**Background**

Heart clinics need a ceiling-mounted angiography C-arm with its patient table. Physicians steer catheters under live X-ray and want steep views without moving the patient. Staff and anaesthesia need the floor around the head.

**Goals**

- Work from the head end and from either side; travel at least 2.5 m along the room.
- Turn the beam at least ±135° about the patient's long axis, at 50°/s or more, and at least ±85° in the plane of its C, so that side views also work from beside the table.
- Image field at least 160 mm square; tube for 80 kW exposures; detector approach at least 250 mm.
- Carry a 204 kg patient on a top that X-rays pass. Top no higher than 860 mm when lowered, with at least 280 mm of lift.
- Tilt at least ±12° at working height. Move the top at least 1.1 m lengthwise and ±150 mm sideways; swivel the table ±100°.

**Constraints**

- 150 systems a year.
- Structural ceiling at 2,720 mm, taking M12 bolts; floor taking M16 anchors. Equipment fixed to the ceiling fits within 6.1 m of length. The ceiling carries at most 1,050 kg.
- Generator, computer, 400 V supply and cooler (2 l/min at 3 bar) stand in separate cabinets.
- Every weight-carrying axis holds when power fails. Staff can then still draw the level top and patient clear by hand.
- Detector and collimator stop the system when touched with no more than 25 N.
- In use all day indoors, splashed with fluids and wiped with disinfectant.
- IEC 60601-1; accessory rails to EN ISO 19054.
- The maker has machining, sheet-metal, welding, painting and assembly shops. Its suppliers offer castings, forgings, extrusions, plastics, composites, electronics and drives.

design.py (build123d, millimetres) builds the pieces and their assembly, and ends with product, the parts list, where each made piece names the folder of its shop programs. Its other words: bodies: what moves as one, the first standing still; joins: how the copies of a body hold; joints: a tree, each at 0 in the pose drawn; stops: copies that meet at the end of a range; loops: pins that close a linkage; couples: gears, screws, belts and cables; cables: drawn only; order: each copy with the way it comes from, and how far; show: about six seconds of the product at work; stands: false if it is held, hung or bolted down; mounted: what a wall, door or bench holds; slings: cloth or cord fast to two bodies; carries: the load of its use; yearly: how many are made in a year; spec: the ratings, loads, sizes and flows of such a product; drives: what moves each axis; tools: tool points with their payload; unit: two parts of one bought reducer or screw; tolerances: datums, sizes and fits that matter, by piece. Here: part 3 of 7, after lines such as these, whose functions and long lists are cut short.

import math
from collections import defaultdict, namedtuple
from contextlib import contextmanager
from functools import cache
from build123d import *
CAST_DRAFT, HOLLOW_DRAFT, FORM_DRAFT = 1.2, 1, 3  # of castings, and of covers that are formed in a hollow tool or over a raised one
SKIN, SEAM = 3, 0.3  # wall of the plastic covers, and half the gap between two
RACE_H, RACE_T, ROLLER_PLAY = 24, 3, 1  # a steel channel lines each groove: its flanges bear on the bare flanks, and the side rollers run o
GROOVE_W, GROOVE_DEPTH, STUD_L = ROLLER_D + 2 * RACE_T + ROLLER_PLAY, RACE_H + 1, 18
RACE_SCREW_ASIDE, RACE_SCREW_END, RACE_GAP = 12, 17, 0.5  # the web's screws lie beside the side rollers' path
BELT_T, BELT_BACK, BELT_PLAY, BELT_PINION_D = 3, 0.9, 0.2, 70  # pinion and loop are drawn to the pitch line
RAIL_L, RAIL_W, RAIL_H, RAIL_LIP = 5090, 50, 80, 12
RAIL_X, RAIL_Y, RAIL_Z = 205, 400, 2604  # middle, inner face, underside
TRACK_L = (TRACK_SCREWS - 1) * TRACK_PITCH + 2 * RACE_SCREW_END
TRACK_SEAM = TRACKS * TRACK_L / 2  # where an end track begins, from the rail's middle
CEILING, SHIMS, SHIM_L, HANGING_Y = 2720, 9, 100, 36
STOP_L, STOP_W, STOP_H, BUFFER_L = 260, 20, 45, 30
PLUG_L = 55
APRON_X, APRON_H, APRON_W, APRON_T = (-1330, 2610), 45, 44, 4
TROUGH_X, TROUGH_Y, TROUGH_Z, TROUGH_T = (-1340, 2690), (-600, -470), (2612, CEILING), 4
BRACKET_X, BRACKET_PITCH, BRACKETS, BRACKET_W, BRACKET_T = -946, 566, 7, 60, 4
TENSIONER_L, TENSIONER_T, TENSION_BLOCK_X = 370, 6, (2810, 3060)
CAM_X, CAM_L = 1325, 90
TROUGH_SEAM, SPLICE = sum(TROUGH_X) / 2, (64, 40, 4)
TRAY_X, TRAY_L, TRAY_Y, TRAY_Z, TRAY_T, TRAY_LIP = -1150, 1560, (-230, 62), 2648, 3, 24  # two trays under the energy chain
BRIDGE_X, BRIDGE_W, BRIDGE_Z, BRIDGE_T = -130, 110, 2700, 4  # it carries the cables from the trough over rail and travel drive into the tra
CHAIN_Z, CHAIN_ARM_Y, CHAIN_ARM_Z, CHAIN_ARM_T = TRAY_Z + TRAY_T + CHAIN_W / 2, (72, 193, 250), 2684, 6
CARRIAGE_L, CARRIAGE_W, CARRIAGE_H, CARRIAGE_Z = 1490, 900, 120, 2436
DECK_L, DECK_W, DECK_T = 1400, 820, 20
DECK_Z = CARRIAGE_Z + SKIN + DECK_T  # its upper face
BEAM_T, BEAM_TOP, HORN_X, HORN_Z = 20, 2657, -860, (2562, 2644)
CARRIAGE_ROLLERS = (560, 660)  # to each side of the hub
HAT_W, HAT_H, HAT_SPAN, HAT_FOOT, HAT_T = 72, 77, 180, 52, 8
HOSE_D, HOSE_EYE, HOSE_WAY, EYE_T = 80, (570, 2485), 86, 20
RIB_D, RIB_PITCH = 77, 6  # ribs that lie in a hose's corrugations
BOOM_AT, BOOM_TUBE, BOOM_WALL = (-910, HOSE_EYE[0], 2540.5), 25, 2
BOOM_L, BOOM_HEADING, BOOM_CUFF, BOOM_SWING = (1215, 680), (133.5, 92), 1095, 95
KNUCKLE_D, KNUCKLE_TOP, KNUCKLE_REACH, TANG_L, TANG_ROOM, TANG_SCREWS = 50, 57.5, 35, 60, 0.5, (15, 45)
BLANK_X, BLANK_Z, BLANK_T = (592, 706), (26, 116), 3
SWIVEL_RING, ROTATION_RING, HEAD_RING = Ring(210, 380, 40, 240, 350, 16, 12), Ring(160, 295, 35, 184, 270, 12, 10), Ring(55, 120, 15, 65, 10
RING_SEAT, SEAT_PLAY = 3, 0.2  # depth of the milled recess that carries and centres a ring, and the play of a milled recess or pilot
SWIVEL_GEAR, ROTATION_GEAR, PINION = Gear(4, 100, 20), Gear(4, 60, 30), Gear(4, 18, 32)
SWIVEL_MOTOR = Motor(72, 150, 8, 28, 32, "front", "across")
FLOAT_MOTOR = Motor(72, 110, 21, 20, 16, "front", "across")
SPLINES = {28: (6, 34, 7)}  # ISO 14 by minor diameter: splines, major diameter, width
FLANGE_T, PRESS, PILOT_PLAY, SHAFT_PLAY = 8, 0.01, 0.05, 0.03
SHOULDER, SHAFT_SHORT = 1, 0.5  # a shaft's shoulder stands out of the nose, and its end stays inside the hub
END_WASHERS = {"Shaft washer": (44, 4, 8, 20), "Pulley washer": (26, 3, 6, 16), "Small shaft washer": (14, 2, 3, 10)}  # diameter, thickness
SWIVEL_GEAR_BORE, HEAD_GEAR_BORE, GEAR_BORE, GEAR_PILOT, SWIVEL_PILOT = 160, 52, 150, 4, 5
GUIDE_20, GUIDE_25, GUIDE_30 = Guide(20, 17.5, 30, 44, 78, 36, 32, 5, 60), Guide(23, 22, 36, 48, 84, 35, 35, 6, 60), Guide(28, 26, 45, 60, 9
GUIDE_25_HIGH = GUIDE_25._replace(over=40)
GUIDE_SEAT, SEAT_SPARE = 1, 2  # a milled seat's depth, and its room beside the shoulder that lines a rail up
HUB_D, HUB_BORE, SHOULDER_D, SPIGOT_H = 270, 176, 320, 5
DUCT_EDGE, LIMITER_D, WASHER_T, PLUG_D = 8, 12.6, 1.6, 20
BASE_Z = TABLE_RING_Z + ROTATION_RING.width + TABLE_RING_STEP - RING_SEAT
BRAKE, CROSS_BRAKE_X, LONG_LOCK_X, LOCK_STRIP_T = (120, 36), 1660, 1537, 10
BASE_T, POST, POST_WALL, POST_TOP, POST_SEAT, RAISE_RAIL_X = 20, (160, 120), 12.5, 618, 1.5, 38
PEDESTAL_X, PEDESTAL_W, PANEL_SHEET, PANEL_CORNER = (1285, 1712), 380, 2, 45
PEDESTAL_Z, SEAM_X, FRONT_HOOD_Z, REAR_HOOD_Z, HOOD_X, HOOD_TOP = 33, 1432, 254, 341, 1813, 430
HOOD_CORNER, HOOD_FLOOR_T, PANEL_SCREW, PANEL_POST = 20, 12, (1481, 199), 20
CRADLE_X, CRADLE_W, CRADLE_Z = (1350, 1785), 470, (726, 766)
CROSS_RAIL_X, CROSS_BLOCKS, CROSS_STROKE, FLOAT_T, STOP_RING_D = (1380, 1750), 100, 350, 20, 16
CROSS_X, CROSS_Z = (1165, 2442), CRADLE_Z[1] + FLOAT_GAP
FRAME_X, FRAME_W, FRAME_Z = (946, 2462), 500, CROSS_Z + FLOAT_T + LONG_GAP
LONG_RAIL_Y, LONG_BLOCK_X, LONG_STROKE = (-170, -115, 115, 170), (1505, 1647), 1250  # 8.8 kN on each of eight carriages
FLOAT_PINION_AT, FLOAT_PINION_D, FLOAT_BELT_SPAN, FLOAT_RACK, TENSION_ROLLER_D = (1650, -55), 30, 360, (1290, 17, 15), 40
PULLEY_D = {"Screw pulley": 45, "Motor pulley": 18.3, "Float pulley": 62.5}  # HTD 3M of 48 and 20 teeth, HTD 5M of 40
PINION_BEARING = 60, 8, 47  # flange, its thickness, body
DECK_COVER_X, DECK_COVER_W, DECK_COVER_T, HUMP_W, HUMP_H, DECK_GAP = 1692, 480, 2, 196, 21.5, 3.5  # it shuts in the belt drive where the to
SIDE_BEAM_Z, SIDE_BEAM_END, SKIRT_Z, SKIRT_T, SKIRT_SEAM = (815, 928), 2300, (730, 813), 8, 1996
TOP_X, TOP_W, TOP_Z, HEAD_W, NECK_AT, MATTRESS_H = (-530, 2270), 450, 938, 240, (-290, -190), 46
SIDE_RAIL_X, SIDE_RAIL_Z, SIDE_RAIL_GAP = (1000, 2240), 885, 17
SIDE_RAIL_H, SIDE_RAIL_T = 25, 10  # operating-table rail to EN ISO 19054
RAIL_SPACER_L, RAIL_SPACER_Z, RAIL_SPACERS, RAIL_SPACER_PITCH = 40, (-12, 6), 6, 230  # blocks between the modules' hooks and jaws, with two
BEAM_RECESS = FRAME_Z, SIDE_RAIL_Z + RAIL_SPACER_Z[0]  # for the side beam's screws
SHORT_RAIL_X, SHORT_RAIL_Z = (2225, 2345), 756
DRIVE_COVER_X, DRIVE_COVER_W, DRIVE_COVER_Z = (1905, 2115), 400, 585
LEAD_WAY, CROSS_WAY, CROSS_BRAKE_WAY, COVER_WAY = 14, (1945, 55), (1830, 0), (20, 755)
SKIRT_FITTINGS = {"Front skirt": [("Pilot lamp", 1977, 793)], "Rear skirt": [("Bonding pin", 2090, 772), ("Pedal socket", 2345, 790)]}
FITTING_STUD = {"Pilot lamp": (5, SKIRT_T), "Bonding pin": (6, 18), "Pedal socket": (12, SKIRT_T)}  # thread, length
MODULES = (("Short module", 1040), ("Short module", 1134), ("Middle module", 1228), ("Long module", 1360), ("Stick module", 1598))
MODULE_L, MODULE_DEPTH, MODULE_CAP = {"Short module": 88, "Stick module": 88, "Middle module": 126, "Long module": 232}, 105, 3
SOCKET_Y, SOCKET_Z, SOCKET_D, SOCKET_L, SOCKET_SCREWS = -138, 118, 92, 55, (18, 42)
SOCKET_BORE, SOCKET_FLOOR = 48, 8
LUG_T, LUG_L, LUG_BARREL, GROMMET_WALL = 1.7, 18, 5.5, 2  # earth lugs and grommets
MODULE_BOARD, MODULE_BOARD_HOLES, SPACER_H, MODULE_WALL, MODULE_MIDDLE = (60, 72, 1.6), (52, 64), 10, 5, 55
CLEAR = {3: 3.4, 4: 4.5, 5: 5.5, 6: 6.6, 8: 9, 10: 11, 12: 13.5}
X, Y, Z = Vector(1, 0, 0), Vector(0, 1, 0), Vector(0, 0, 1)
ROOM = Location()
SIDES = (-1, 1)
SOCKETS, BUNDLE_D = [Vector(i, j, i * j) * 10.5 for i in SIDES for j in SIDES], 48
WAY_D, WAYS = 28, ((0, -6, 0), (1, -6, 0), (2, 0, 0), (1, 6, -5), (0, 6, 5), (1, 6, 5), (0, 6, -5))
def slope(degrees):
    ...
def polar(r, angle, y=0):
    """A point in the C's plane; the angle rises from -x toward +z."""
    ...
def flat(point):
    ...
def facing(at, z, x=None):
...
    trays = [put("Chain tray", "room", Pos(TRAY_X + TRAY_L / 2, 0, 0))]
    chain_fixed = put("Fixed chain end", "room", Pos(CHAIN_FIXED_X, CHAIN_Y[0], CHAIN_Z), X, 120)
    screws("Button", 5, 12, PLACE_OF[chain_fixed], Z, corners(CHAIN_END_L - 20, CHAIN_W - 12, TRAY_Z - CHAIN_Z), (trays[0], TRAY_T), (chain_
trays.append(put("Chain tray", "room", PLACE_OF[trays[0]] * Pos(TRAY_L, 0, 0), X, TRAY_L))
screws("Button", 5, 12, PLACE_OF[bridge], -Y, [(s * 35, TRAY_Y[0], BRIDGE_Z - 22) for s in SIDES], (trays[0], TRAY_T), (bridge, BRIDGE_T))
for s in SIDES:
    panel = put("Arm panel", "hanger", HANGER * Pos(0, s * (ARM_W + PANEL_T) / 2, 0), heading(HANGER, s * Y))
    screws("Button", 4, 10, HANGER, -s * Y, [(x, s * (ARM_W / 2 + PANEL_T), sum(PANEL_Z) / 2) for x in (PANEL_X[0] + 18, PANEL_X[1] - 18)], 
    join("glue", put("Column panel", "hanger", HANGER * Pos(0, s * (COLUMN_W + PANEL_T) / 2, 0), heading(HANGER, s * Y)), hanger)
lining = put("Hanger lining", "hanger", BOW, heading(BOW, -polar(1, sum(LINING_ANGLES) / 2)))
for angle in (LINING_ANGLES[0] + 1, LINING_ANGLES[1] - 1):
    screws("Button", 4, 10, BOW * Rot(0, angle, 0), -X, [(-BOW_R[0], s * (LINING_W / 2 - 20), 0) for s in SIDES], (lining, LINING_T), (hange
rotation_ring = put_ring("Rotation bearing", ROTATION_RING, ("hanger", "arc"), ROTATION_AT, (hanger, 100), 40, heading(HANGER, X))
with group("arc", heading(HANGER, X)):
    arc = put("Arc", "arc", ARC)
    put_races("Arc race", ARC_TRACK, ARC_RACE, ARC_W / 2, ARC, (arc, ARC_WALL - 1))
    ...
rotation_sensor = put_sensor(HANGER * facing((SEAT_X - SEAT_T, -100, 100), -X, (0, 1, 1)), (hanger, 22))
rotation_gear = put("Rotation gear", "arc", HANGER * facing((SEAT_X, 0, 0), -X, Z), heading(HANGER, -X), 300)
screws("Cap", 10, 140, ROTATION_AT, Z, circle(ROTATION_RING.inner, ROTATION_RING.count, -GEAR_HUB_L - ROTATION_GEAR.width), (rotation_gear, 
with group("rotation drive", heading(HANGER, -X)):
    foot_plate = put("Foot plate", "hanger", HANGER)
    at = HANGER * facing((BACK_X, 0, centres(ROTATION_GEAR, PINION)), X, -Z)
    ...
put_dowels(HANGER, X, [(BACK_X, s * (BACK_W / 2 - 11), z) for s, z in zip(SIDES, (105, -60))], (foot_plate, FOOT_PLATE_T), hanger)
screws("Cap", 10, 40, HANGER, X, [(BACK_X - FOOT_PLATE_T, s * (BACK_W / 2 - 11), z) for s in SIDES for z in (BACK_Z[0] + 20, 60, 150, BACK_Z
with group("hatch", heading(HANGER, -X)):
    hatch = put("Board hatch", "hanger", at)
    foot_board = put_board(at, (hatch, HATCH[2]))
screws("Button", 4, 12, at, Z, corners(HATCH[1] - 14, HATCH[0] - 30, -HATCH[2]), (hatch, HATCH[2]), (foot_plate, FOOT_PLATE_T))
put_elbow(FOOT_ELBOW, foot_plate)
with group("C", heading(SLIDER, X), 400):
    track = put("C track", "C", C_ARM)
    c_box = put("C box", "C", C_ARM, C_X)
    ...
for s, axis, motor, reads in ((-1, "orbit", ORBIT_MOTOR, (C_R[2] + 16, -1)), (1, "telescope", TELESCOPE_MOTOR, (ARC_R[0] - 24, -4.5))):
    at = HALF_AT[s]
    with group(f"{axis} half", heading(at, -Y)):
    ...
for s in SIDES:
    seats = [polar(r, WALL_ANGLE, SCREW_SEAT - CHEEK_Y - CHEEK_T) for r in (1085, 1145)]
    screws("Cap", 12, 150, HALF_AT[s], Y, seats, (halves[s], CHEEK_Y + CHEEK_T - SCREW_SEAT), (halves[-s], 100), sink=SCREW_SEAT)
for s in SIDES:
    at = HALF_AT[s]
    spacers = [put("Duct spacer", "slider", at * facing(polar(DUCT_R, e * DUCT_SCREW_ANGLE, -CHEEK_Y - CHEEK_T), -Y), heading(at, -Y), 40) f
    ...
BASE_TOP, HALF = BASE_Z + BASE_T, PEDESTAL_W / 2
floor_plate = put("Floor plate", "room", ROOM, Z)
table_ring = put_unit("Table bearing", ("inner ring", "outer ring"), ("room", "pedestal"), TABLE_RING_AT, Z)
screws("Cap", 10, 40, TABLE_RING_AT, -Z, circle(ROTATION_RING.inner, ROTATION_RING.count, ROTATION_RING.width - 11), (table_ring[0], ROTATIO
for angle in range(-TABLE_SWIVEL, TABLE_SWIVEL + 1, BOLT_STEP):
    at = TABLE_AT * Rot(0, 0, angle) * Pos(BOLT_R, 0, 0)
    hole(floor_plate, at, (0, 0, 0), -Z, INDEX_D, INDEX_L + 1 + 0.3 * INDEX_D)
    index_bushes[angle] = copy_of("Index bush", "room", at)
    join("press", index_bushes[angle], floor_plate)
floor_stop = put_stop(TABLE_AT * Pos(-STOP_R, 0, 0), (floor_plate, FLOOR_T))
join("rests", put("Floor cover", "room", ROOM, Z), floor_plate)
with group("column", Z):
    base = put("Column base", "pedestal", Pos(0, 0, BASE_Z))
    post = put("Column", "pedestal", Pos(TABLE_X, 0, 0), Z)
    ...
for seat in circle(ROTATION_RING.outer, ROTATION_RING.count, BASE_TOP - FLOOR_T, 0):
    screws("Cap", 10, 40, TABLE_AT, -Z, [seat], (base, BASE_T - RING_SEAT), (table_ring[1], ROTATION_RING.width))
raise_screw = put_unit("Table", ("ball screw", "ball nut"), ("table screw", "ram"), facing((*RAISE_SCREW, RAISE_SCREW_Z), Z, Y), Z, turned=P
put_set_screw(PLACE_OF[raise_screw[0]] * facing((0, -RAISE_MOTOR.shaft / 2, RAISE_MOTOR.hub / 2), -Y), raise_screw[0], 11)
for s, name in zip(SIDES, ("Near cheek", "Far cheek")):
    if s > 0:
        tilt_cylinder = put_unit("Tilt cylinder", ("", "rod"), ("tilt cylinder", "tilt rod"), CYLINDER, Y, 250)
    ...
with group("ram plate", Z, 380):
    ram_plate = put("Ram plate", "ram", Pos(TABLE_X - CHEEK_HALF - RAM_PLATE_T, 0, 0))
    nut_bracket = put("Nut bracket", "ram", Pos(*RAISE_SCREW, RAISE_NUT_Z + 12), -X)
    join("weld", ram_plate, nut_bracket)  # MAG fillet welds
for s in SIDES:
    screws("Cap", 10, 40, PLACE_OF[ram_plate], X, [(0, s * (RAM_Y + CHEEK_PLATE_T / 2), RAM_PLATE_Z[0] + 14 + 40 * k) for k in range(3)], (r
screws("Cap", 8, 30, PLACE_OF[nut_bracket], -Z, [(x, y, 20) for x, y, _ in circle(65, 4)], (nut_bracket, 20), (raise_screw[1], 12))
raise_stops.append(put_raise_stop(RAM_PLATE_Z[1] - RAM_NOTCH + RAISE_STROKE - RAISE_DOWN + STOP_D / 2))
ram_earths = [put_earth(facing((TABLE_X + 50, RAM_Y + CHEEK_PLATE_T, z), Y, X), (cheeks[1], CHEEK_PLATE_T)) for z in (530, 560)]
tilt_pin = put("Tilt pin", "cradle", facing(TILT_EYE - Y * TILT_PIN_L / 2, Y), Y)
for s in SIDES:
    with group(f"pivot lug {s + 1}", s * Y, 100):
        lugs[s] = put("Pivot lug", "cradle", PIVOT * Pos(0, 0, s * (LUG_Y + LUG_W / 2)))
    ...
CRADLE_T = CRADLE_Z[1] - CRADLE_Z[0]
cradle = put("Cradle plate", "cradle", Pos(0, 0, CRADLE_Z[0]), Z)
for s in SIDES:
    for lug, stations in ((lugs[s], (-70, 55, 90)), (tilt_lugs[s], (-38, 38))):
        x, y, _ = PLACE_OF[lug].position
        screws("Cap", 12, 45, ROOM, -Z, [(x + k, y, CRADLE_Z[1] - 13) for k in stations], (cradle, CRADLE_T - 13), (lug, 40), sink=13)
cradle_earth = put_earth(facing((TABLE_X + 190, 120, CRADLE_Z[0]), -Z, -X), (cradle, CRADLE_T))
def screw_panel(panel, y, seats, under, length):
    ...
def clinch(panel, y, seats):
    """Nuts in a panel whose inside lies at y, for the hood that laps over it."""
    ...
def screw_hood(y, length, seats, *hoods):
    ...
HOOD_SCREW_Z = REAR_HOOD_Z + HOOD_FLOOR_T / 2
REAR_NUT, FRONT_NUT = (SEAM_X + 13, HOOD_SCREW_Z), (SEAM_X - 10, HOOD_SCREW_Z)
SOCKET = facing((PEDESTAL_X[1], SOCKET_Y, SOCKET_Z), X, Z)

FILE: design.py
with group("rear panel", X, 400):
    rear_panel = put("Rear panel", "pedestal", ROOM)
    clinch(rear_panel, HALF - PANEL_SHEET, [REAR_NUT, FRONT_NUT])
    socket = put("Hose socket", "pedestal", SOCKET, X)
    put_insert(SOCKET * Pos(0, 0, SOCKET_FLOOR), socket, "Table cable insert")
    for x, y, z in (spot for z in SOCKET_SCREWS for spot in circle(RIB_D, 3, z, 0.75)):  # their tips stand in the hose's corrugations
        put_set_screw(SOCKET * facing((x, y, z), (x, y, 0)), socket, (SOCKET_D - RIB_D) / 2)
    screws("Button", 4, 8, SOCKET, Z, circle(64, 3, -PANEL_SHEET, 0), (rear_panel, PANEL_SHEET), (socket, SOCKET_FLOOR))
    hood_floor = put("Hood floor", "pedestal", Pos(0, 0, REAR_HOOD_Z), X)
    screws("Button", 4, 10, ROOM, X, [(PEDESTAL_X[1] - PANEL_SHEET, s * 140, HOOD_SCREW_Z) for s in SIDES], (rear_panel, PANEL_SHEET), (hood_floor, 90))
screws("Button", 4, 10, ROOM, -X, [(PEDESTAL_X[1], s * 70, BASE_Z + BASE_T / 2) for s in SIDES], (rear_panel, PANEL_SHEET), (base, 100))
for s, upright in panel_posts.items():
    screws("Button", 4, 10, ROOM, -s * Y, [(PANEL_SCREW[0], s * HALF, PANEL_SCREW[1])], (rear_panel, PANEL_SHEET), (upright, PANEL_POST))
front_panel = put("Front panel", "pedestal", ROOM, -X)
screw_panel(front_panel, HALF + PANEL_SHEET, [(1389, BASE_Z + BASE_T / 2)], (base, 100), 10)
rear_hood = put("Rear hood", "pedestal", ROOM, X, 450)
screw_hood(HALF + PANEL_SHEET, 6, [REAR_NUT], rear_hood)
screw_panel(rear_hood, HALF + PANEL_SHEET, [(HOOD_X - 33, HOOD_SCREW_Z)], (hood_floor, 100), 10)
front_hood = put("Front hood", "pedestal", ROOM, -X, 300)
screw_hood(HALF + 2 * PANEL_SHEET, 8, [FRONT_NUT], front_hood, rear_hood)
bellows = put("Bellows", "cradle", ROOM, in_place="opened")
join("glue", bellows, rear_hood, front_hood, cradle)  # its collars hang on glued hook-and-loop tape and peel off for service

# Table: the two floats
CROSS_SPAN = CROSS_STROKE + CROSS_BLOCKS + GUIDE_25.block_l + STOP_RING_D

LONG_SPAN = LONG_STROKE + LONG_BLOCK_X[1] - LONG_BLOCK_X[0] + GUIDE_25.block_l + STOP_RING_D
LONG_RAIL_X, LONG_RAIL_Z, CROSS_TOP, COVER_X = sum(FRAME_X) / 2, FRAME_Z + GUIDE_SEAT, CROSS_Z + FLOAT_T, sum(DRIVE_COVER_X) / 2
LONG_BACK = LONG_BLOCK_X[0] - GUIDE_25.block_l / 2 - (LONG_RAIL_X - LONG_SPAN / 2 + STOP_RING_D / 2)  # how far the top goes back from where it is drawn
FLOAT_PINION, FLOAT_DRIVE = Pos(*FLOAT_PINION_AT, CROSS_Z), Pos(FLOAT_BELT_SPAN, 0, 0) * facing((*FLOAT_PINION_AT, CROSS_Z), Z, Y)
FLOAT_PULLEY_Z, PINION_FOOT = shaft_z(FLOAT_MOTOR) + SHOULDER, -PINION_BEARING[1] - 2  # from the cross plate's underside
cross_blocks, long_blocks = [], []
for x in CROSS_RAIL_X:
    at, seat = facing((x, 0, CRADLE_Z[1] - GUIDE_SEAT), Z, Y), (cradle, CRADLE_T - GUIDE_SEAT)
    rail = put_rail("Cross rail", GUIDE_25, at, CROSS_SPAN, seat, 25)
    cross_blocks += [put("Guide carriage", "cross slide", at * Pos(e * CROSS_BLOCKS / 2, 0, 0), e * Y, 320) for e in SIDES]
    cross_stops = [put_rail_stop(rail, GUIDE_25, e * CROSS_SPAN / 2, seat, 35, True) for e in SIDES]
with group("cross slide", Z):
    cross = put("Cross plate", "cross slide", Pos(0, 0, CROSS_Z))
    fixture_holes(cross, Z, FLOAT_T, [(x, s * 215, 0) for x in (1185, 1430, 1800, 2430) for s in SIDES])
    for way, d in ((CROSS_WAY, WAY_D), (CROSS_BRAKE_WAY, LEAD_WAY)):
        hole(cross, ROOM, (*way, CROSS_TOP), -Z, d, FLOAT_T + 0.3 * d + 2)
        put_grommet(d, FLOAT_T, Pos(*way, CROSS_TOP), cross)
    cross_brake = put("Cross brake", "cross slide", facing((CROSS_BRAKE_X, 0, CROSS_Z), -Z, X), -Z)
    screw_brake(cross_brake, 6, 30, (cross, FLOAT_T))
    long_lock = put("Long lock", "cross slide", Pos(LONG_LOCK_X, 0, CROSS_TOP), Z)
    screw_brake(long_lock, 8, 30, (cross, FLOAT_T))
    for x, y in ((x, y) for y in LONG_RAIL_Y for x in LONG_BLOCK_X):
        long_blocks.append(put("Long carriage", "cross slide", facing((x, y, LONG_RAIL_Z), -Z, X), Z))
        screw_float_block(long_blocks[-1], GUIDE_25_HIGH, cross)
    pinion_bearing = put_unit("Pinion bearing", ("", "inner ring"), ("cross slide", "float pinion"), FLOAT_PINION, -Z)
    screws("Cap", 5, 20, FLOAT_PINION, Z, corners(PINION_BEARING[0] - 12, PINION_BEARING[0] - 12, -PINION_BEARING[1]), (pinion_bearing[0], PINION_BEARING[1]), (cross, FLOAT_T))
    with group("float pinion", Z, 60):
        float_pinion = put("Float pinion", "float pinion", FLOAT_PINION)
        float_pulleys = [put("Float pulley", "float pinion", FLOAT_PINION * Pos(0, 0, FLOAT_PULLEY_Z), -Z, 60)]
    put_end_washer("Pulley washer", FLOAT_PINION * facing((0, 0, PINION_FOOT), -Z), float_pinion, SHAFT_SHORT)
    float_motor = put_gearmotor("Float gearmotor", FLOAT_MOTOR, ("cross slide", "float rotor"), FLOAT_DRIVE, (cross, FLOAT_T), 6, 20)
    float_pulleys.append(put("Float pulley", "float rotor", FLOAT_DRIVE * Pos(0, 0, FLOAT_PULLEY_Z), Z, 60))
    put_set_screw(PLACE_OF[float_pulleys[1]] * facing((0, -FLOAT_MOTOR.shaft / 2, FLOAT_MOTOR.hub / 2), -Y), float_pulleys[1], (PULLEY_D["Float pulley"] - FLOAT_MOTOR.shaft) / 2)
    float_belt = put("Float belt", "cross slide", FLOAT_PINION * Pos(0, 0, FLOAT_PULLEY_Z + 0.5), in_place="wound")
    put_stud("Tension roller", 8, 12, FLOAT_PINION * Pos(0.6 * FLOAT_BELT_SPAN, (TENSION_ROLLER_D - PULLEY_D["Float pulley"]) / 2, FLOAT_T), (cross, FLOAT_T))
    long_sensor = put_sensor(Pos(LONG_BLOCK_X[1], 30, CROSS_TOP), (cross, FLOAT_T))
    cross_sensor = put_sensor(facing((CRADLE_X[1] + 12, 40, CROSS_Z), -Z, Y), (cross, FLOAT_T))
    cross_earths = [put_earth(at, (cross, FLOAT_T)) for at in (facing((COVER_X + 70, 100, CROSS_Z), -Z, -Y), facing((1640, 75, CROSS_TOP), Z, -X))]
    skirt_earths = {s: put_earth(facing((2190, s * 214, CROSS_Z), -Z, -X), (cross, FLOAT_T)) for s in SIDES}
    table_board = put_board(facing((COVER_X, 150, CROSS_Z), -Z, X), (cross, FLOAT_T))
    cover = put("Board cover", "cross slide", Pos(COVER_X, 0, CROSS_Z), -Z, 220)
    screws("Button", 5, 12, PLACE_OF[cover], Z, corners(140, DRIVE_COVER_W + 20, -SKIN), (cover, SKIN), (cross, FLOAT_T))
    COVER_ENTRY = Pos(DRIVE_COVER_X[1], COVER_WAY[0], CROSS_Z) * Rot(0, FORM_DRAFT, 0) * facing((0, 0, COVER_WAY[1] - CROSS_Z), X, Z)
    hole(cover, COVER_ENTRY, (0, 0, 1), -Z, BUNDLE_D, -8)
    put_grommet(BUNDLE_D, SKIN, COVER_ENTRY, cover)
    hole(cover, ROOM, (COVER_X, 0, DRIVE_COVER_Z), Z, 6, 10)  # a drain
for block in cross_blocks:
    screw_float_block(block, GUIDE_25, cross)
deck_cover = put("Deck cover", "cross slide", ROOM, Z, 60)
screws("Button", 4, 10, ROOM, -Z, [(DECK_COVER_X + 23 + 235 * k, s * (DECK_COVER_W / 2 - 12), CROSS_TOP + DECK_COVER_T) for k in range(4) for s in SIDES], (deck_cover, DECK_COVER_T), (cross, FLOAT_T))
join("glue", deck_edge := put("Deck edge", "cross slide", Pos(CROSS_X[1], 0, 0), X, 40), cross)


def put_side_rail(name, seat, s, z, stations):
    y = FRAME_W / 2
    spacers = [put("Rail spacer", BODY_OF[seat[0]], facing((x, s * y, z), s * Y, -s * X), s * Y, 40) for x in stations]
    rail = put(name, BODY_OF[seat[0]], Pos(0, s * (y + SIDE_RAIL_GAP + SIDE_RAIL_T / 2), z) * Rot(90 + 90 * s, 0, 0), s * Y)
    for spacer in spacers:
        screws("Countersunk", 6, 35, PLACE_OF[spacer], -Z, [(e * RAIL_SPACER_L / 4, 0, SIDE_RAIL_GAP + SIDE_RAIL_T) for e in SIDES], (rail, SIDE_RAIL_T), (spacer, SIDE_RAIL_GAP), seat)
    return rail


skirt_fittings, pin_earths = [], {}
for s in SIDES:
    for name, stations in (("Front skirt", (1230, 1580, 1930)), ("Rear skirt", (2040, 2405))):
        with group(f"{name.lower()} {s + 1}", s * Y, 150):
            skirt = put(name, "cross slide", Pos(0, s * (FRAME_W - SKIRT_T) / 2, 0))
            for fitting, x, z in SKIRT_FITTINGS[name]:
                at = facing((x, s * FRAME_W / 2, z), s * Y, X)
                copy = put_stud(fitting, *FITTING_STUD[fitting], at, (skirt, SKIRT_T))
                if fitting != "Bonding pin":
                    skirt_fittings.append(copy)
                    continue
                inside = at * facing((0, 0, -SKIRT_T), -Z, X)
                pin_earths[s] = put("Earth lug", "cross slide", inside, -s * Y, 15)
                put("Spring washer", "cross slide", inside * Pos(0, 0, LUG_T), -s * Y, 15)
                put("Earth nut", "cross slide", inside * Pos(0, 0, LUG_T + WASHER_T), -s * Y, 15)
        screws("Countersunk", 5, 16, ROOM, -s * Y, [(x, s * FRAME_W / 2, CROSS_Z + 5) for x in stations], (skirt, SKIRT_T), (cross, 100))
    put_side_rail("Short accessory rail", (skirt, SKIRT_T), s, SHORT_RAIL_Z, (SHORT_RAIL_X[0] + 25, SHORT_RAIL_X[1] - 25))
long_rails = []
with group("top frame", X, 900):
    frame = put("Frame plate", "top", Pos(0, 0, FRAME_Z))
    fixture_holes(frame, Z, FLOAT_T, [(x, s * 205, 0) for x in (1100, 1520, 1980, 2400) for s in SIDES])
    for y in LONG_RAIL_Y:
        long_rails.append(put_rail("Long rail", GUIDE_25, facing((LONG_RAIL_X, y, LONG_RAIL_Z), -Z, X), LONG_SPAN, (frame, FLOAT_T - GUIDE_SEAT), 25))
        rear_stop = put_rail_stop(long_rails[-1], GUIDE_25, LONG_SPAN / 2, (frame, FLOAT_T - GUIDE_SEAT), 35, True)
    at = facing((FLOAT_PINION_AT[0] + LONG_STROKE / 2 - LONG_BACK, FLOAT_PINION_AT[1] + (FLOAT_PINION_D + BELT_PLAY + FLOAT_RACK[1]) / 2, FRAME_Z), -Z, X)
    float_rack = put("Float rack", "top", at, -Z)
    screws("Cap", 5, 20, at, -Z, [(125 * k, -1.5, FLOAT_RACK[2] - 6) for k in range(-5, 6)], (float_rack, FLOAT_RACK[2] - 6), (frame, FLOAT_T), sink=6)
    frame_earth = put_earth(facing((1768, 32, FRAME_Z), -Z, -X), (frame, FLOAT_T))
    lock_strip = put("Lock strip", "top", facing((LONG_RAIL_X, 0, FRAME_Z), -Z, X), -Z)
    screws("Cap", 5, 12, PLACE_OF[lock_strip], -Z, [(240 * k, 0, LOCK_STRIP_T - 6) for k in range(-3, 4)], (lock_strip, LOCK_STRIP_T - 6), (frame, FLOAT_T), sink=6)
    top = put("Tabletop", "top", ROOM, Z)
    screws("Cap", 8, 35, ROOM, Z, [(x, s * 207, FRAME_Z) for x in (1020, 1300, 1900, 2180) for s in SIDES], (frame, FLOAT_T), (top, 60))
for rail in long_rails:
    front_stop = put_rail_stop(rail, GUIDE_25, -LONG_SPAN / 2, (frame, FLOAT_T - GUIDE_SEAT), 35, True)
side_rails, beam_earths = {}, {}
for s in SIDES:
    beam = put("Side beam", "top", Pos((FRAME_X[0] + SIDE_BEAM_END) / 2, s * TOP_W / 2, 0) * Rot(0, 0, 90 - 90 * s), s * Y)
    stations = [(FRAME_X[0] + SIDE_BEAM_END) / 2 + RAIL_SPACER_PITCH * (k - (RAIL_SPACERS - 1) / 2) for k in range(RAIL_SPACERS)]
    screws("Button", 6, 35, ROOM, -s * Y, [(x, s * (FRAME_W / 2 - 4), sum(BEAM_RECESS) / 2) for x in stations], (beam, (FRAME_W - TOP_W) / 2 - 4), (frame, 100))
    side_rails[s] = put_side_rail("Accessory rail", (beam, 8), s, SIDE_RAIL_Z, stations)
    beam_earths[s] = [put_earth(facing((SIDE_BEAM_END, s * (TOP_W / 2 + 10), FRAME_Z + FLOAT_T / 2), X, Z), (beam, 100)), put_earth(facing((SIDE_BEAM_END + 40, s * 150, FRAME_Z + FLOAT_T), Z, s * Y), (frame, FLOAT_T))]
    put_stud("Rail end stop", 5, 10, facing((SIDE_RAIL_X[1], PLACE_OF[side_rails[s]].position.Y, SIDE_RAIL_Z), X, Z), (side_rails[s], 100))
cover = put("Frame end cover", "top", ROOM, X, 250)
screws("Button", 5, 12, ROOM, -X, [(FRAME_X[1], s * 100, FRAME_Z + FLOAT_T / 2) for s in SIDES], (cover, SKIN), (frame, 100))
join("rests", put("Mattress", "top", Pos(0, 0, TOP_Z), Z), top)
for seat, at in (((frame, FLOAT_T), facing((TOP_X[1] + 16, 0, FRAME_Z + FLOAT_T), Z, X)), ((cross, FLOAT_T), facing((2410, -100, CROSS_Z), -Z, X))):
    put_stud("Cable holder", 8, 10, at, seat)

# Control modules hang on the near rail. Their z runs along it, their y points up, their x toward the operator
MODULE_TOP, MODULE_BOTTOM = 20, -47
CONTROLS = ([("Float knob", 44, 55), ("Stop button", 44, None)], [("Joystick", 44, 55), ("Stop button", 44, None)], [("Thumb stick", 35, 50), ("Thumb stick", 68, 65), ("Thumb stick", 98, 50)], [], [("Joystick", 36, 55)])
modules, module_boards, controls_in = [], {}, {}

for (name, x), controls in reversed(list(zip(MODULES, CONTROLS))):
    length = MODULE_L[name]
    at = facing((x + length, -FRAME_W / 2 - SIDE_RAIL_GAP - SIDE_RAIL_T, SIDE_RAIL_Z), -X, -Y)
    with group(f"module at {x}", -X, x - SIDE_RAIL_X[0] + length + 60):
        modules.append(put(name, "top", at))
        for control, start, out in controls:
            along = length - start
            place = at * (facing((out, MODULE_TOP, along), Y) if out else facing((MODULE_DEPTH, -18, along), X))
            tapped(modules[-1], place, (0, 0, 0), -Z, 12, 5, 5)
            controls_in[put(control, "top", place, heading(place, Z), 40)] = modules[-1], 12
            put("Lock nut", "top", place * Pos(0, 0, -11), path=[heading(place, -Z) * 12, heading(at, Z) * 150])
        if not controls:
            screen = put("Touch screen", "top", at * facing((52, MODULE_TOP, length / 2), Y, Z), Z)
            join("glue", screen, modules[-1])
            hole(modules[-1], PLACE_OF[screen], (0, 0, 0), -Z, 25, 15)  # for its plug
            controls_in[screen] = modules[-1], 0
        floor = at * facing((MODULE_MIDDLE, MODULE_BOTTOM + MODULE_WALL, length / 2), Y, X)
        with group(f"board at {x}", heading(at, Z), length):
            module_boards[modules[-1]] = put("Module board", "top", floor * Pos(0, 0, SPACER_H))
            step([copy_of("Board spacer", "top", floor * Pos(p)) for p in corners(*MODULE_BOARD_HOLES)], -Z, 20)
            step([copy_of("Button screw M3x6", "top", floor * Pos(p)) for p in corners(*MODULE_BOARD_HOLES, SPACER_H + MODULE_BOARD[2])], Z, 30)
        for p in corners(*MODULE_BOARD_HOLES, -MODULE_WALL):
            hole(modules[-1], floor, p, Z, CLEAR[3], MODULE_WALL + 3)
        step([copy_of("Button screw M3x10", "top", floor * facing(p, -Z)) for p in corners(*MODULE_BOARD_HOLES, -MODULE_WALL)], -Z, 30)
        entry = floor * facing((0, 0, -MODULE_WALL), -Z, Y)
        hole(modules[-1], entry, (0, 0, 0), -Z, LEAD_WAY, 12)
        if name in ("Middle module", "Stick module"):
            join("press", put("Module plug", "top", entry, -Z, 20), modules[-1])
        else:
            put_grommet(LEAD_WAY, MODULE_WALL, entry, modules[-1])
        for z, way in ((-MODULE_CAP, X), (length, -X)):
            join("glue", put("Module cap", "top", at * Pos(0, 0, z), way, 30), modules[-1])
    place = at * facing((-SIDE_RAIL_T / 2, -SIDE_RAIL_H / 2, length / 2), -Y)
    tapped(modules[-1], place, (0, 0, 11), -Z, 6, 10, 10)
    put("Thumb screw", "top", place, -Z, 40)

# The cuff on the table's hose: its place and the hose's direction
TABLE_CUFF_AT, TABLE_CUFF_WAY = (2208, -60, 468), Vector(0.6, 0, 0.8)
table_cuff = put("Hose cuff", "cross slide", facing(TABLE_CUFF_AT, TABLE_CUFF_WAY, Y.cross(TABLE_CUFF_WAY)), TABLE_CUFF_WAY, 60)


# ---------------------------------------------------------------- Features

CUT, KEEP = Mode.SUBTRACT, Mode.INTERSECT
LOW = (Align.CENTER, Align.CENTER, Align.MIN)
SIDE_VIEW = Plane.XZ  # its normal points to -y


def about(size):
    return -size / 2, size / 2


def block(x, y, z, mode=Mode.ADD):
    """A box between two values on each axis."""
    with Locations((min(x), min(y), min(z))):
        Box(abs(x[1] - x[0]), abs(y[1] - y[0]), abs(z[1] - z[0]), align=Align.MIN, mode=mode)


def rod(at, way, d, length, mode=Mode.ADD):
    with Locations(facing(at, way)):
        Cylinder(d / 2, length, align=LOW, mode=mode)


def outline(*points, windows=(), holes=()):
    """A closed outline; a point's third value rounds it. windows: (x0, x1, y0, y1, r), holes: (x, y, d)."""
    area = sum(a[0] * b[1] - b[0] * a[1] for a, b in zip(points, points[1:] + points[:1]))
    with BuildSketch() as sketch:
        Polygon(*[p[:2] for p in (points if area > 0 else points[::-1])], align=None)
        for p in points:
            if len(p) > 2 and p[2]:
                fillet(sketch.vertices().sort_by_distance((*p[:2], 0))[0], p[2])
        for x0, x1, y0, y1, r in windows:
            with Locations(((x0 + x1) / 2, (y0 + y1) / 2)):
                RectangleRounded(abs(x1 - x0), abs(y1 - y0), r, mode=CUT)
        for x, y, d in holes:
            with Locations((x, y)):
                Circle(d / 2, mode=CUT)
    return sketch.sketch


def shrunk(sketch, inset):
    with BuildSketch() as smaller:
        add(sketch)
        if inset:
            offset(amount=-inset, kind=Kind.INTERSECTION)
    return smaller.sketch


def oblong(x, y, r=0, **openings):
    return outline((x[0], y[0], r), (x[1], y[0], r), (x[1], y[1], r), (x[0], y[1], r), **openings)


def crowned(u, half, r=0):
    """A casting's section: u wide at its two faces, and swelling by the draft toward the parting between them."""
    swell = half * slope(CAST_DRAFT)
    return outline((u[0], -half, r), (u[1], -half, r), (u[1] + swell, 0), (u[1], half, r), (u[0], half, r), (u[0] - swell, 0))


def bowed(section, angles, centre=(0, 0, 0)):
    """A section, drawn as (radius, y), swept round the orbit's axis."""
    with BuildPart() as bow:
        revolve(Pos(centre) * Rot(0, 180 + angles[0], 0) * section, Axis(centre, Y), angles[1] - angles[0])
    return bow.part


def slab(sketch, plane, span):
    with BuildPart() as part:
        extrude(plane.offset(span[0]) * sketch, span[1] - span[0], dir=plane.z_dir)
    return part.part


def drafted(sketch, half):
    """A side view drawn out to both sides of the parting y = 0, with draft."""
    with BuildPart() as part:
        extrude(SIDE_VIEW * sketch, half, taper=CAST_DRAFT)
        mirror(about=Plane.XZ)
    return part.part


def wedge(angles, half):
    """What lies between two drafted planes through the orbit's axis."""
    return drafted(outline(*[flat(polar(r, a)) for r, a in ((600, angles[0]), (2400, angles[0]), (2400, angles[1]), (600, angles[1]))]), half)


def drill(name, mode=CUT):
    """The holes that the layout gives this piece. Threads are plain, at their major diameter."""
    cutters = []
    for h in HOLES[name]:
        tip, mouth = 0.3 * h.d, h.tap / 2 or h.d / 2
        if h.depth < 0:  # a counterbore
            profile = [(0, -1), (mouth, -1), (mouth, -h.depth), (0, -h.depth)]
        else:
            thread = [(mouth, h.tap_depth), (h.d / 2, h.tap_depth)] if h.tap else []
            lip = [(h.cone / 2, -1), (h.cone / 2, 0), (mouth, h.cone / 2 - mouth)] if h.cone else [(mouth, -1)]
            profile = [(0, -1), *lip, *thread, (h.d / 2, h.depth - tip), (0, h.depth)]
        cutters.append(facing(h.at, h.way) * Solid.revolve(Face(Wire.make_polygon([(r, 0, z) for r, z in profile])), 360, Axis.Z))
    for batch in ([c for c, h in zip(cutters, HOLES[name]) if (h.depth < 0) == sunk] for sunk in (False, True)):
        if batch:
            add(batch, mode=mode)


def turned(*profile):
    """A solid of revolution about z from points (diameter, z)."""
    with BuildPart() as part:
        revolve(Plane.XZ * outline(*[(p[0] / 2, *p[1:]) for p in profile]), Axis.Z)
    return part.part


def bushing(d, bore, z, edge=0.5):
    return turned((bore + 2 * edge, z[0]), (d - 2 * edge, z[0]), (d, z[0] + edge), (d, z[1] - edge), (d - 2 * edge, z[1]), (bore + 2 * edge, z[1]), (bore, z[1] - edge), (bore, z[0] + edge))


Strip = namedtuple("Strip", "path t r plane span")  # bent sheet: its middle line, thickness, inner radius, and how far it runs across


def folded(strip):
    path = [Vector(*p) for p in strip.path]
    ways = [(b - a).normalized() for a, b in zip(path, path[1:])]
    lefts = [Z.cross(w) for w in ways]
    faces = []
    for side in SIDES:
        line = [tuple(path[0] + lefts[0] * side * strip.t / 2)[:2]]
        for k in range(1, len(path) - 1):
            inner = ways[k - 1].cross(ways[k]).Z * side > 0
            line.append((*tuple(path[k] + (lefts[k - 1] + lefts[k]) * side * strip.t / 2)[:2], strip.r + strip.t * (not inner)))
        faces.append(line + [tuple(path[-1] + lefts[-1] * side * strip.t / 2)[:2]])
    return slab(outline(*faces[0], *faces[1][::-1]), strip.plane, strip.span)


BACKLASH = 0.06  # of the module


@cache
def teeth(gear):
    """Involute teeth of 20 degrees; one points along +x."""
    m, z = gear.module, gear.teeth
    pitch, angle = m * z / 2, math.radians(20)
    base, root, tip = pitch * math.cos(angle), pitch - 1.25 * m, pitch + m
    involute = lambda a: math.tan(a) - a
    half = lambda r: (math.pi / 2 - BACKLASH) / z + involute(angle) - involute(math.acos(min(base / r, 1)))
    at = lambda r, a: Vector(r * math.cos(a), r * math.sin(a))
    radii = [max(base, root) + (tip - max(base, root)) * f for f in (0, 0.1, 0.35, 0.65, 1)]
    edges, toe = [], half(root) + 0.42 * m / root * (base > root)
    for k in range(z):
        a, gap = 2 * math.pi * k / z, math.pi / z
        for s in SIDES:
            edges.append(Edge.make_spline([at(r, a + s * half(r)) for r in radii]))
            if base > root:  # a radial flank, and the fillet that the hob leaves under it
                foot = [at(root + up * m, a + s * (half(root) + out * m / root)) for up, out in ((0.55, 0), (0.16, 0.12), (0, 0.42))]
                edges += [Edge.make_line(foot[0], at(base, a + s * half(root))), Edge.make_three_point_arc(*foot)]
        edges.append(Edge.make_three_point_arc(at(tip, a - half(tip)), at(tip, a), at(tip, a + half(tip))))
        edges.append(Edge.make_three_point_arc(at(root, a + toe), at(root, a + gap), at(root, a + 2 * gap - toe)))
    return Face(Wire(edges))


def key(shaft):
    """Width of the parallel key, and the keyway's floor from the axis; DIN 6885."""
    width, deep = next(size for most, size in ((8, (2, 1)), (22, (6, 2.8)), (30, (8, 3.3))) if shaft <= most)
    return width, shaft / 2 + deep


def splines(shaft, narrower=0, lower=0):
    count, major, width = SPLINES[shaft]
    with BuildSketch() as star:
        with PolarLocations(0, count):
            Rectangle(major / 2 - lower, width - narrower, align=(Align.MIN, Align.CENTER))
    return star.sketch


def keyed_bore(shaft, z):
    add(turned((0, z[0]), (shaft + 1, z[0]), (shaft, z[0] + 0.5), (shaft, z[1]), (0, z[1])), mode=CUT)
    if shaft in SPLINES:
        add(slab(splines(shaft), Plane.XY, z), mode=CUT)
    else:
        block((0, key(shaft)[1]), about(key(shaft)[0]), z, CUT)


def keyed_end(shaft, z):
    """A shaft's end from its shoulder at z[0] to its chamfered tip at z[1], with its key or splines."""
    d, way = shaft - SHAFT_PLAY, 1 if z[1] > z[0] else -1
    add(turned((0, z[0]), (d, z[0]), (d, z[1] - way / 2), (d - 1, z[1]), (0, z[1])))
    if shaft in SPLINES:
        add(slab(splines(shaft, SHAFT_PLAY, 0.3), Plane.XY, (z[0], z[1] - 1)))
    else:
        block((0, key(shaft)[1] - 0.3), about(key(shaft)[0] - SHAFT_PLAY), (z[0] + 2 * way, z[1] - 2 * way))


def plate(name, sketch, t, plane=Plane.XY, centred=False, seats=()):
    """A flat piece: its outline, its thickness, its milled seats, its holes."""
    with BuildPart() as part:
        extrude(plane.offset(-t / 2 * centred) * sketch, t, dir=plane.z_dir)
        for seat in seats:
            add(seat, mode=CUT)
        drill(name)
    return part.part


def bar(name, section, plane, span):
    """A sawn length of one section, with its holes."""
    with BuildPart() as part:
        extrude(plane.offset(span[0]) * section, span[1] - span[0], dir=plane.z_dir)
        drill(name)
    return part.part


def bent_sheet(name):
    with BuildPart() as part:
        add(folded(STRIPS[name]))
        for at, way, d in STRIP_HOLES.get(name, ()):
            rod(Vector(at) - way * 5, way, d, 10, CUT)
        if name in STRIP_NOTCHES:
            span, low = STRIP_NOTCHES[name]
            block(span, (STRIPS[name].path[0][0], STRIPS[name].path[1][0] + STRIPS[name].t), (low, CEILING), CUT)
        if name in STRIP_CORNERS:
            low = part.edges().group_by(Axis.Z)[0]
            fillet(low.filter_by(Axis.Y).group_by(Axis.X)[-1], STRIP_CORNERS[name])
        drill(name)
    return part.part


def shell(name, body, *cuts):
    """A plastic cover: its body less the room inside and what is cut away."""
    with BuildPart() as part:
        add(body(0))
        add(body(SKIN), mode=CUT)
        for cut in cuts:
            add(cut, mode=CUT)
        drill(name)
    return part.part


def box_of(x, y, z):
    with BuildPart() as part:
        block(x, y, z)
    return part.part


def rod_of(at, way, d, length):
    with BuildPart() as part:
        rod(at, way, d, length)
    return part.part


# ---------------------------------------------------------------- Bent sheet

BRACKET_Y = TROUGH_Y[0] - BRACKET_T / 2, -RAIL_Y - RAIL_W - BRACKET_T / 2
BRACKET_Z = TROUGH_Z[0] - BRACKET_T / 2, TROUGH_Z[1] - BRACKET_T / 2
HAT_Y, HAT_Z = (HAT_SPAN / 2, HAT_SPAN / 2 + HAT_FOOT + 4), (HAT_T / 2, HAT_H - HAT_T / 2)
LAP = 20  # of the pedestal's panels
BRIDGE_Y = -RAIL_Y - RAIL_W - BRIDGE_T / 2, TRAY_Y[0] - TRAY_T - BRIDGE_T / 2
DECK_COVER_HALF = ((DECK_COVER_W / 2, CROSS_TOP + DECK_COVER_T / 2), *[((HUMP_W - DECK_COVER_T) / 2, CROSS_TOP + z) for z in (DECK_COVER_T / 2, HUMP_H - DECK_COVER_T / 2)])

def u_panel(open_x, closed_x, half, r, z):
    return Strip(((open_x, -half), (closed_x, -half), (closed_x, half), (open_x, half)), PANEL_SHEET, r, Plane.XY, z)


STRIPS = {
    "Trough bracket": Strip(((BRACKET_Y[0] - 55, BRACKET_Z[1]), (BRACKET_Y[0], BRACKET_Z[1]), (BRACKET_Y[0], BRACKET_Z[0]), (BRACKET_Y[1], BRACKET_Z[0]), (BRACKET_Y[1], RAIL_Z + 46)), BRACKET_T, BRACKET_T, Plane.YZ, about(BRACKET_W)),
    "Motor bracket": Strip(((-HAT_Y[1], HAT_Z[0]), (-HAT_Y[0], HAT_Z[0]), (-HAT_Y[0], HAT_Z[1]), (HAT_Y[0], HAT_Z[1]), (HAT_Y[0], HAT_Z[0]), (HAT_Y[1], HAT_Z[0])), HAT_T, 15, Plane.YZ, about(HAT_W)),
    "Tensioner frame": Strip(((TENSIONER_T / 2, 0), (TENSIONER_T / 2, RAIL_H + 5), (TENSIONER_L - TENSIONER_T / 2, RAIL_H + 5), (TENSIONER_L - TENSIONER_T / 2, 36)), TENSIONER_T, 8, SIDE_VIEW, (-RAIL_W / 2 + 2, RAIL_W / 2)),
    "Chain tray": Strip(((TRAY_Y[0] - 45, CEILING - TRAY_T / 2), (TRAY_Y[0] - TRAY_T / 2, CEILING - TRAY_T / 2), (TRAY_Y[0] - TRAY_T / 2, TRAY_Z + TRAY_T / 2), (TRAY_Y[1] + TRAY_T / 2, TRAY_Z + TRAY_T / 2),
                         (TRAY_Y[1] + TRAY_T / 2, TRAY_Z + TRAY_LIP)), TRAY_T, TRAY_T, Plane.YZ, about(TRAY_L)),
    "Chain arm": Strip(((CHAIN_ARM_Y[2], DECK_Z + CHAIN_ARM_T / 2), (CHAIN_ARM_Y[1], DECK_Z + CHAIN_ARM_T / 2), (CHAIN_ARM_Y[1], CHAIN_ARM_Z - CHAIN_ARM_T / 2), (CHAIN_ARM_Y[0], CHAIN_ARM_Z - CHAIN_ARM_T / 2)), CHAIN_ARM_T, 8, Plane.YZ, about(BRACKET_W)),
    "Cable bridge": Strip(((BRIDGE_Y[0], BRIDGE_Z - 44), *[(y, BRIDGE_Z - BRIDGE_T / 2) for y in BRIDGE_Y], (BRIDGE_Y[1], BRIDGE_Z - 32)), BRIDGE_T, 6, Plane.YZ, about(BRIDGE_W)),
    "Deck cover": Strip((*[(-y, z) for y, z in DECK_COVER_HALF], *DECK_COVER_HALF[::-1]), DECK_COVER_T, DECK_COVER_T, Plane.YZ, (DECK_COVER_X, CROSS_X[1])),
    "Rear panel": u_panel(SEAM_X - LAP, PEDESTAL_X[1] - 1, HALF - 1, 4, (PEDESTAL_Z, REAR_HOOD_Z + 14)),
    "Front panel": u_panel(SEAM_X, PEDESTAL_X[0] + 1, HALF + 1, PANEL_CORNER, (PEDESTAL_Z, FRONT_HOOD_Z + 16)),
    "Rear hood": u_panel(SEAM_X - LAP, HOOD_X - 1, HALF + 1, 16, (REAR_HOOD_Z, HOOD_TOP)),
    "Front hood": u_panel(SEAM_X, PEDESTAL_X[0] - 1, HALF + 3, PANEL_CORNER + PANEL_SHEET, (FRONT_HOOD_Z, HOOD_TOP)),
}
STRIP_HOLES = {"Motor bracket": [((0, 0, HAT_Z[1]), Z, 46)], "Rear panel": [((PEDESTAL_X[1] - 1, SOCKET_Y, SOCKET_Z), X, SOCKET_BORE)],
               "Cable bridge": [((s * (BRIDGE_W / 2 - 9), y, BRIDGE_Z - BRIDGE_T / 2), Z, 6) for s in SIDES for y in (BRIDGE_Y[0] + 30, BRIDGE_Y[1] - 30)]}  # the last for cable ties
STRIP_NOTCHES = {"Chain tray": ([BRIDGE_X - PLACE_OF[trays[0]].position.X + x for x in about(BRIDGE_W + 10)], BRIDGE_Z - 8)}  # through the first leg and down the second: its span, and its lower edge
STRIP_CORNERS = {"Front hood": HOOD_CORNER}  # the radius at the foot of its two free edges


def make_trough_bracket():
    return bent_sheet("Trough bracket")


def make_motor_bracket():
    return bent_sheet("Motor bracket")


def make_tensioner_frame():
    return bent_sheet("Tensioner frame")


def make_chain_tray():
    return bent_sheet("Chain tray")


def make_chain_arm():
    return bent_sheet("Chain arm")


def make_cable_bridge():
    return bent_sheet("Cable bridge")


def make_deck_cover():
    return bent_sheet("Deck cover")


def make_rear_panel():
    return bent_sheet("Rear panel")


def make_front_panel():
    return bent_sheet("Front panel")


def make_rear_hood():
    return bent_sheet("Rear hood")


def make_front_hood():
    return bent_sheet("Front hood")


# ---------------------------------------------------------------- Ceiling


def rail_section():
    return outline((0, 0, 1), (RAIL_W, 0, 1), (RAIL_W, RAIL_H, 1), (0, RAIL_H, 1), (0, RAIL_LIP + GROOVE_W), (GROOVE_DEPTH, RAIL_LIP + GROOVE_W), (GROOVE_DEPTH, RAIL_LIP), (0, RAIL_LIP))


def make_ceiling_shim():
    return bar("Ceiling shim", oblong(about(RAIL_W), (0, CEILING - RAIL_Z - RAIL_H)), Plane.YZ, about(SHIM_L))


def make_ceiling_rail():
    return bar("Ceiling rail", rail_section(), Plane.YZ, about(RAIL_L))


def race_section():
    """The channel, with its back on the x axis."""
    side = [(GROOVE_W / 2, 0), (GROOVE_W / 2, RACE_H), (GROOVE_W / 2 - RACE_T, RACE_H), (GROOVE_W / 2 - RACE_T, RACE_T)]
    return outline(*side, *[(-u, v) for u, v in side[::-1]])


def make_rail_track():
    return bar("Rail track", race_section(), Plane.YZ, about(TRACK_L - RACE_GAP))


def make_end_track():
    return bar("End track", race_section(), Plane.YZ, (TRACK_SEAM + RACE_GAP / 2, BUFFER_X))


def make_end_stop():
    return bar("End stop", oblong(about(STOP_W), about(STOP_H)), Plane.YZ, about(STOP_L))


def make_rail_plug():
    return plate("Rail plug", oblong(about(PLUG_L), about(GROOVE_W - 0.3), 4), 20, SIDE_VIEW, True)


def make_reference_cam():
    return plate("Reference cam", outline((-CAM_L / 2, 9), (-CAM_L / 2, 0), (10 - CAM_L / 2, -9), (CAM_L / 2 - 10, -9), (CAM_L / 2, 0), (CAM_L / 2, 9)), 6, SIDE_VIEW)


def apron_section():
    y, z = -RAIL_Y - RAIL_W, RAIL_Z
    return outline((y, z - APRON_H, 1), (y + APRON_T, z - APRON_H, 1), (y + APRON_T, z - APRON_T, 0.5), (y + APRON_W, z - APRON_T, 1), (y + APRON_W, z, 1), (y, z, 1))


def make_rail_apron():
    return bar("Rail apron", apron_section(), Plane.YZ, APRON_X)


def trough_section():
    (y0, y1), (z0, z1), t = TROUGH_Y, TROUGH_Z, TROUGH_T
    beads = [p for z in (z0 + 76, z0 + 40) for p in ((y0, z + 3), (y0 + 2, z + 2), (y0 + 2, z - 2), (y0, z - 3))]
    return outline((y0, z0, 6), (y1, z0, 6), (y1, z1 - 30, 1), (y1 - t, z1 - 30, 1), (y1 - t, z0 + t, 2), (y0 + t, z0 + t, 2), (y0 + t, z0 + 30), (y0 + 8, z0 + 34), (y0 + 8, z0 + 82), (y0 + t, z0 + 86), (y0 + t, z1, 1), (y0, z1, 1), *beads)


def make_cable_trough():
    return bar("Cable trough", trough_section(), Plane.YZ, (TROUGH_X[0], TROUGH_SEAM - SEAM))


def make_inlet_trough():
    return bar("Inlet trough", trough_section(), Plane.YZ, (TROUGH_SEAM + SEAM, TROUGH_X[1]))


def make_trough_splice():
    return plate("Trough splice", oblong(about(SPLICE[0]), about(SPLICE[1]), 3), SPLICE[2], SIDE_VIEW.offset(-SPLICE[2]))


def make_tension_block():
    (x0, x1), z0, z1 = TENSION_BLOCK_X, RAIL_Z + 20, RAIL_Z + RAIL_H - 1
    waist = x0 + 90, x1 - 100
    return plate("Tension block", outline((x0, z0, 6), (waist[0], z0, 6), (waist[0], z0 + 22, 6), (waist[1], z0 + 22, 6), (waist[1], z0, 6), (x1, z0, 6), (x1, z1 - 8, 6), (waist[0], z1 - 8), (waist[0] - 8, z1), (x0, z1, 3)), 25, SIDE_VIEW)


# ---------------------------------------------------------------- Carriage


DECK_BORE = SWIVEL_RING.outer - 46


def deck_plan():
    windows = [(s * 310, s * (DECK_L / 2 - 50), -230, 260, 40) for s in SIDES]
    return oblong(about(DECK_L), about(DECK_W), 20, windows=windows, holes=[(0, 0, DECK_BORE)])


def make_carriage_plate():
    return plate("Carriage plate", deck_plan(), DECK_T, Plane.XY.offset(DECK_Z - DECK_T), seats=[rod_of((0, 0, DECK_Z), -Z, SWIVEL_RING.od + SEAT_PLAY, RING_SEAT)])


def make_carriage_beam():
    end, tower, low = DECK_L / 2 - 10, CARRIAGE_ROLLERS[0] - 30, DECK_Z + 90
    side = outline((-end, DECK_Z), (end, DECK_Z), (end, BEAM_TOP, 10), (tower, BEAM_TOP, 10), (tower - 50, low, 30), (50 - tower, low, 30), (-tower, BEAM_TOP, 10), (-end, BEAM_TOP, 6),
                   (-end, HORN_Z[1], 6), (HORN_X, HORN_Z[1]), (HORN_X, HORN_Z[0]), (-end, HORN_Z[0], 10))
    return plate("Carriage beam", side, BEAM_T, SIDE_VIEW, True)


def make_hose_clamp():
    """Its foot lies on the beam's horn; it passes under the rail, and carries the boom's hinge over its eye."""
    (y, z), r, foot, top = HOSE_EYE, HOSE_D / 2 + 16, BEAM_Y - BEAM_T - 10, BOOM_AT[2] + KNUCKLE_TOP
    with BuildSketch() as side:
        add(outline((foot, HORN_Z[0], 3), (y - 28, HORN_Z[0], 10), (y - 28, z), (y + 28, z), (y + 28, top, 6), (BEAM_Y, top, 5), (BEAM_Y, HORN_Z[1], 3), (foot, HORN_Z[1], 3)))
        with Locations((y, z)):
            Circle(r)
            Circle(HOSE_WAY / 2, mode=CUT)
    return plate("Hose clamp", side.sketch, EYE_T, Plane.YZ.offset(HORN_X - EYE_T))

def boom_link(name, end):
    inside = about(BOOM_TUBE - 2 * BOOM_WALL)
    return bar(name, oblong(about(BOOM_TUBE), about(BOOM_TUBE), 2 * BOOM_WALL, windows=[(*inside, *inside, BOOM_WALL)]), Plane.YZ, (KNUCKLE_REACH, end))


def make_boom_tube():
    return boom_link("Boom tube", BOOM_L[0] - KNUCKLE_REACH)


def make_jib_tube():
    return boom_link("Jib tube", BOOM_L[1] + BOOM_TUBE)


def tray(plan, z, edge):
    """A formed tray from its rim at z[0] to its crown at z[1], with the crown's edge rounded."""
    way = 1 if z[1] > z[0] else -1
    with BuildPart() as part:
        extrude(Plane((0, 0, z[0]), X, (0, 0, way)) * plan, abs(z[1] - z[0]), taper=FORM_DRAFT)
        fillet(part.edges().group_by(Axis.Z)[-1 if way > 0 else 0], edge)
    return part.part


def carriage_cover_body(inset):
    return tray(oblong(about(CARRIAGE_L - 2 * inset), about(CARRIAGE_W - 2 * inset), 30 - inset), (CARRIAGE_H + 20, inset), 18 - inset)


HUB_GAP_D = HUB_D + 14


def make_carriage_cover():
    far = CARRIAGE_L
    return shell("Carriage cover", carriage_cover_body, box_of((-far, 1), about(far), about(far)), box_of(about(2 * far), about(far), (CARRIAGE_H, far)), rod_of((0, 0, -5), Z, HUB_GAP_D, 20))


def make_blanking_plate():
    (x0, x1), (low, high) = BLANK_X, BLANK_Z
    return plate("Blanking plate", outline((x0, high, 3), (x0, low, 50), (x1, low, 50), (x1, high, 3)), BLANK_T, SIDE_VIEW)


def make_swivel_gear():
    with BuildPart() as gear:
        extrude(teeth(SWIVEL_GEAR), SWIVEL_GEAR.width, dir=Z)
        rod((0, 0, 0), -Z, SWIVEL_RING.bore - PILOT_PLAY, SWIVEL_PILOT)
        rod((0, 0, -SWIVEL_PILOT), Z, SWIVEL_GEAR_BORE, SWIVEL_PILOT + SWIVEL_GEAR.width, CUT)
        drill("Swivel gear")
    return gear.part


def pinion(gear, motor):
    with BuildPart() as part:
        extrude(teeth(gear), gear.width, dir=Z)
        keyed_bore(motor.shaft, (0, gear.width))
    return part.part


def end_washer(name):
    d, t, screw, _ = END_WASHERS[name]
    return plate(name, Circle(d / 2) - Circle(CLEAR[screw] / 2), t)


def make_shaft_washer():
    return end_washer("Shaft washer")


def make_pulley_washer():
    return end_washer("Pulley washer")


def make_small_shaft_washer():
    return end_washer("Small shaft washer")


def make_pinion():
    return pinion(PINION, SWIVEL_MOTOR)
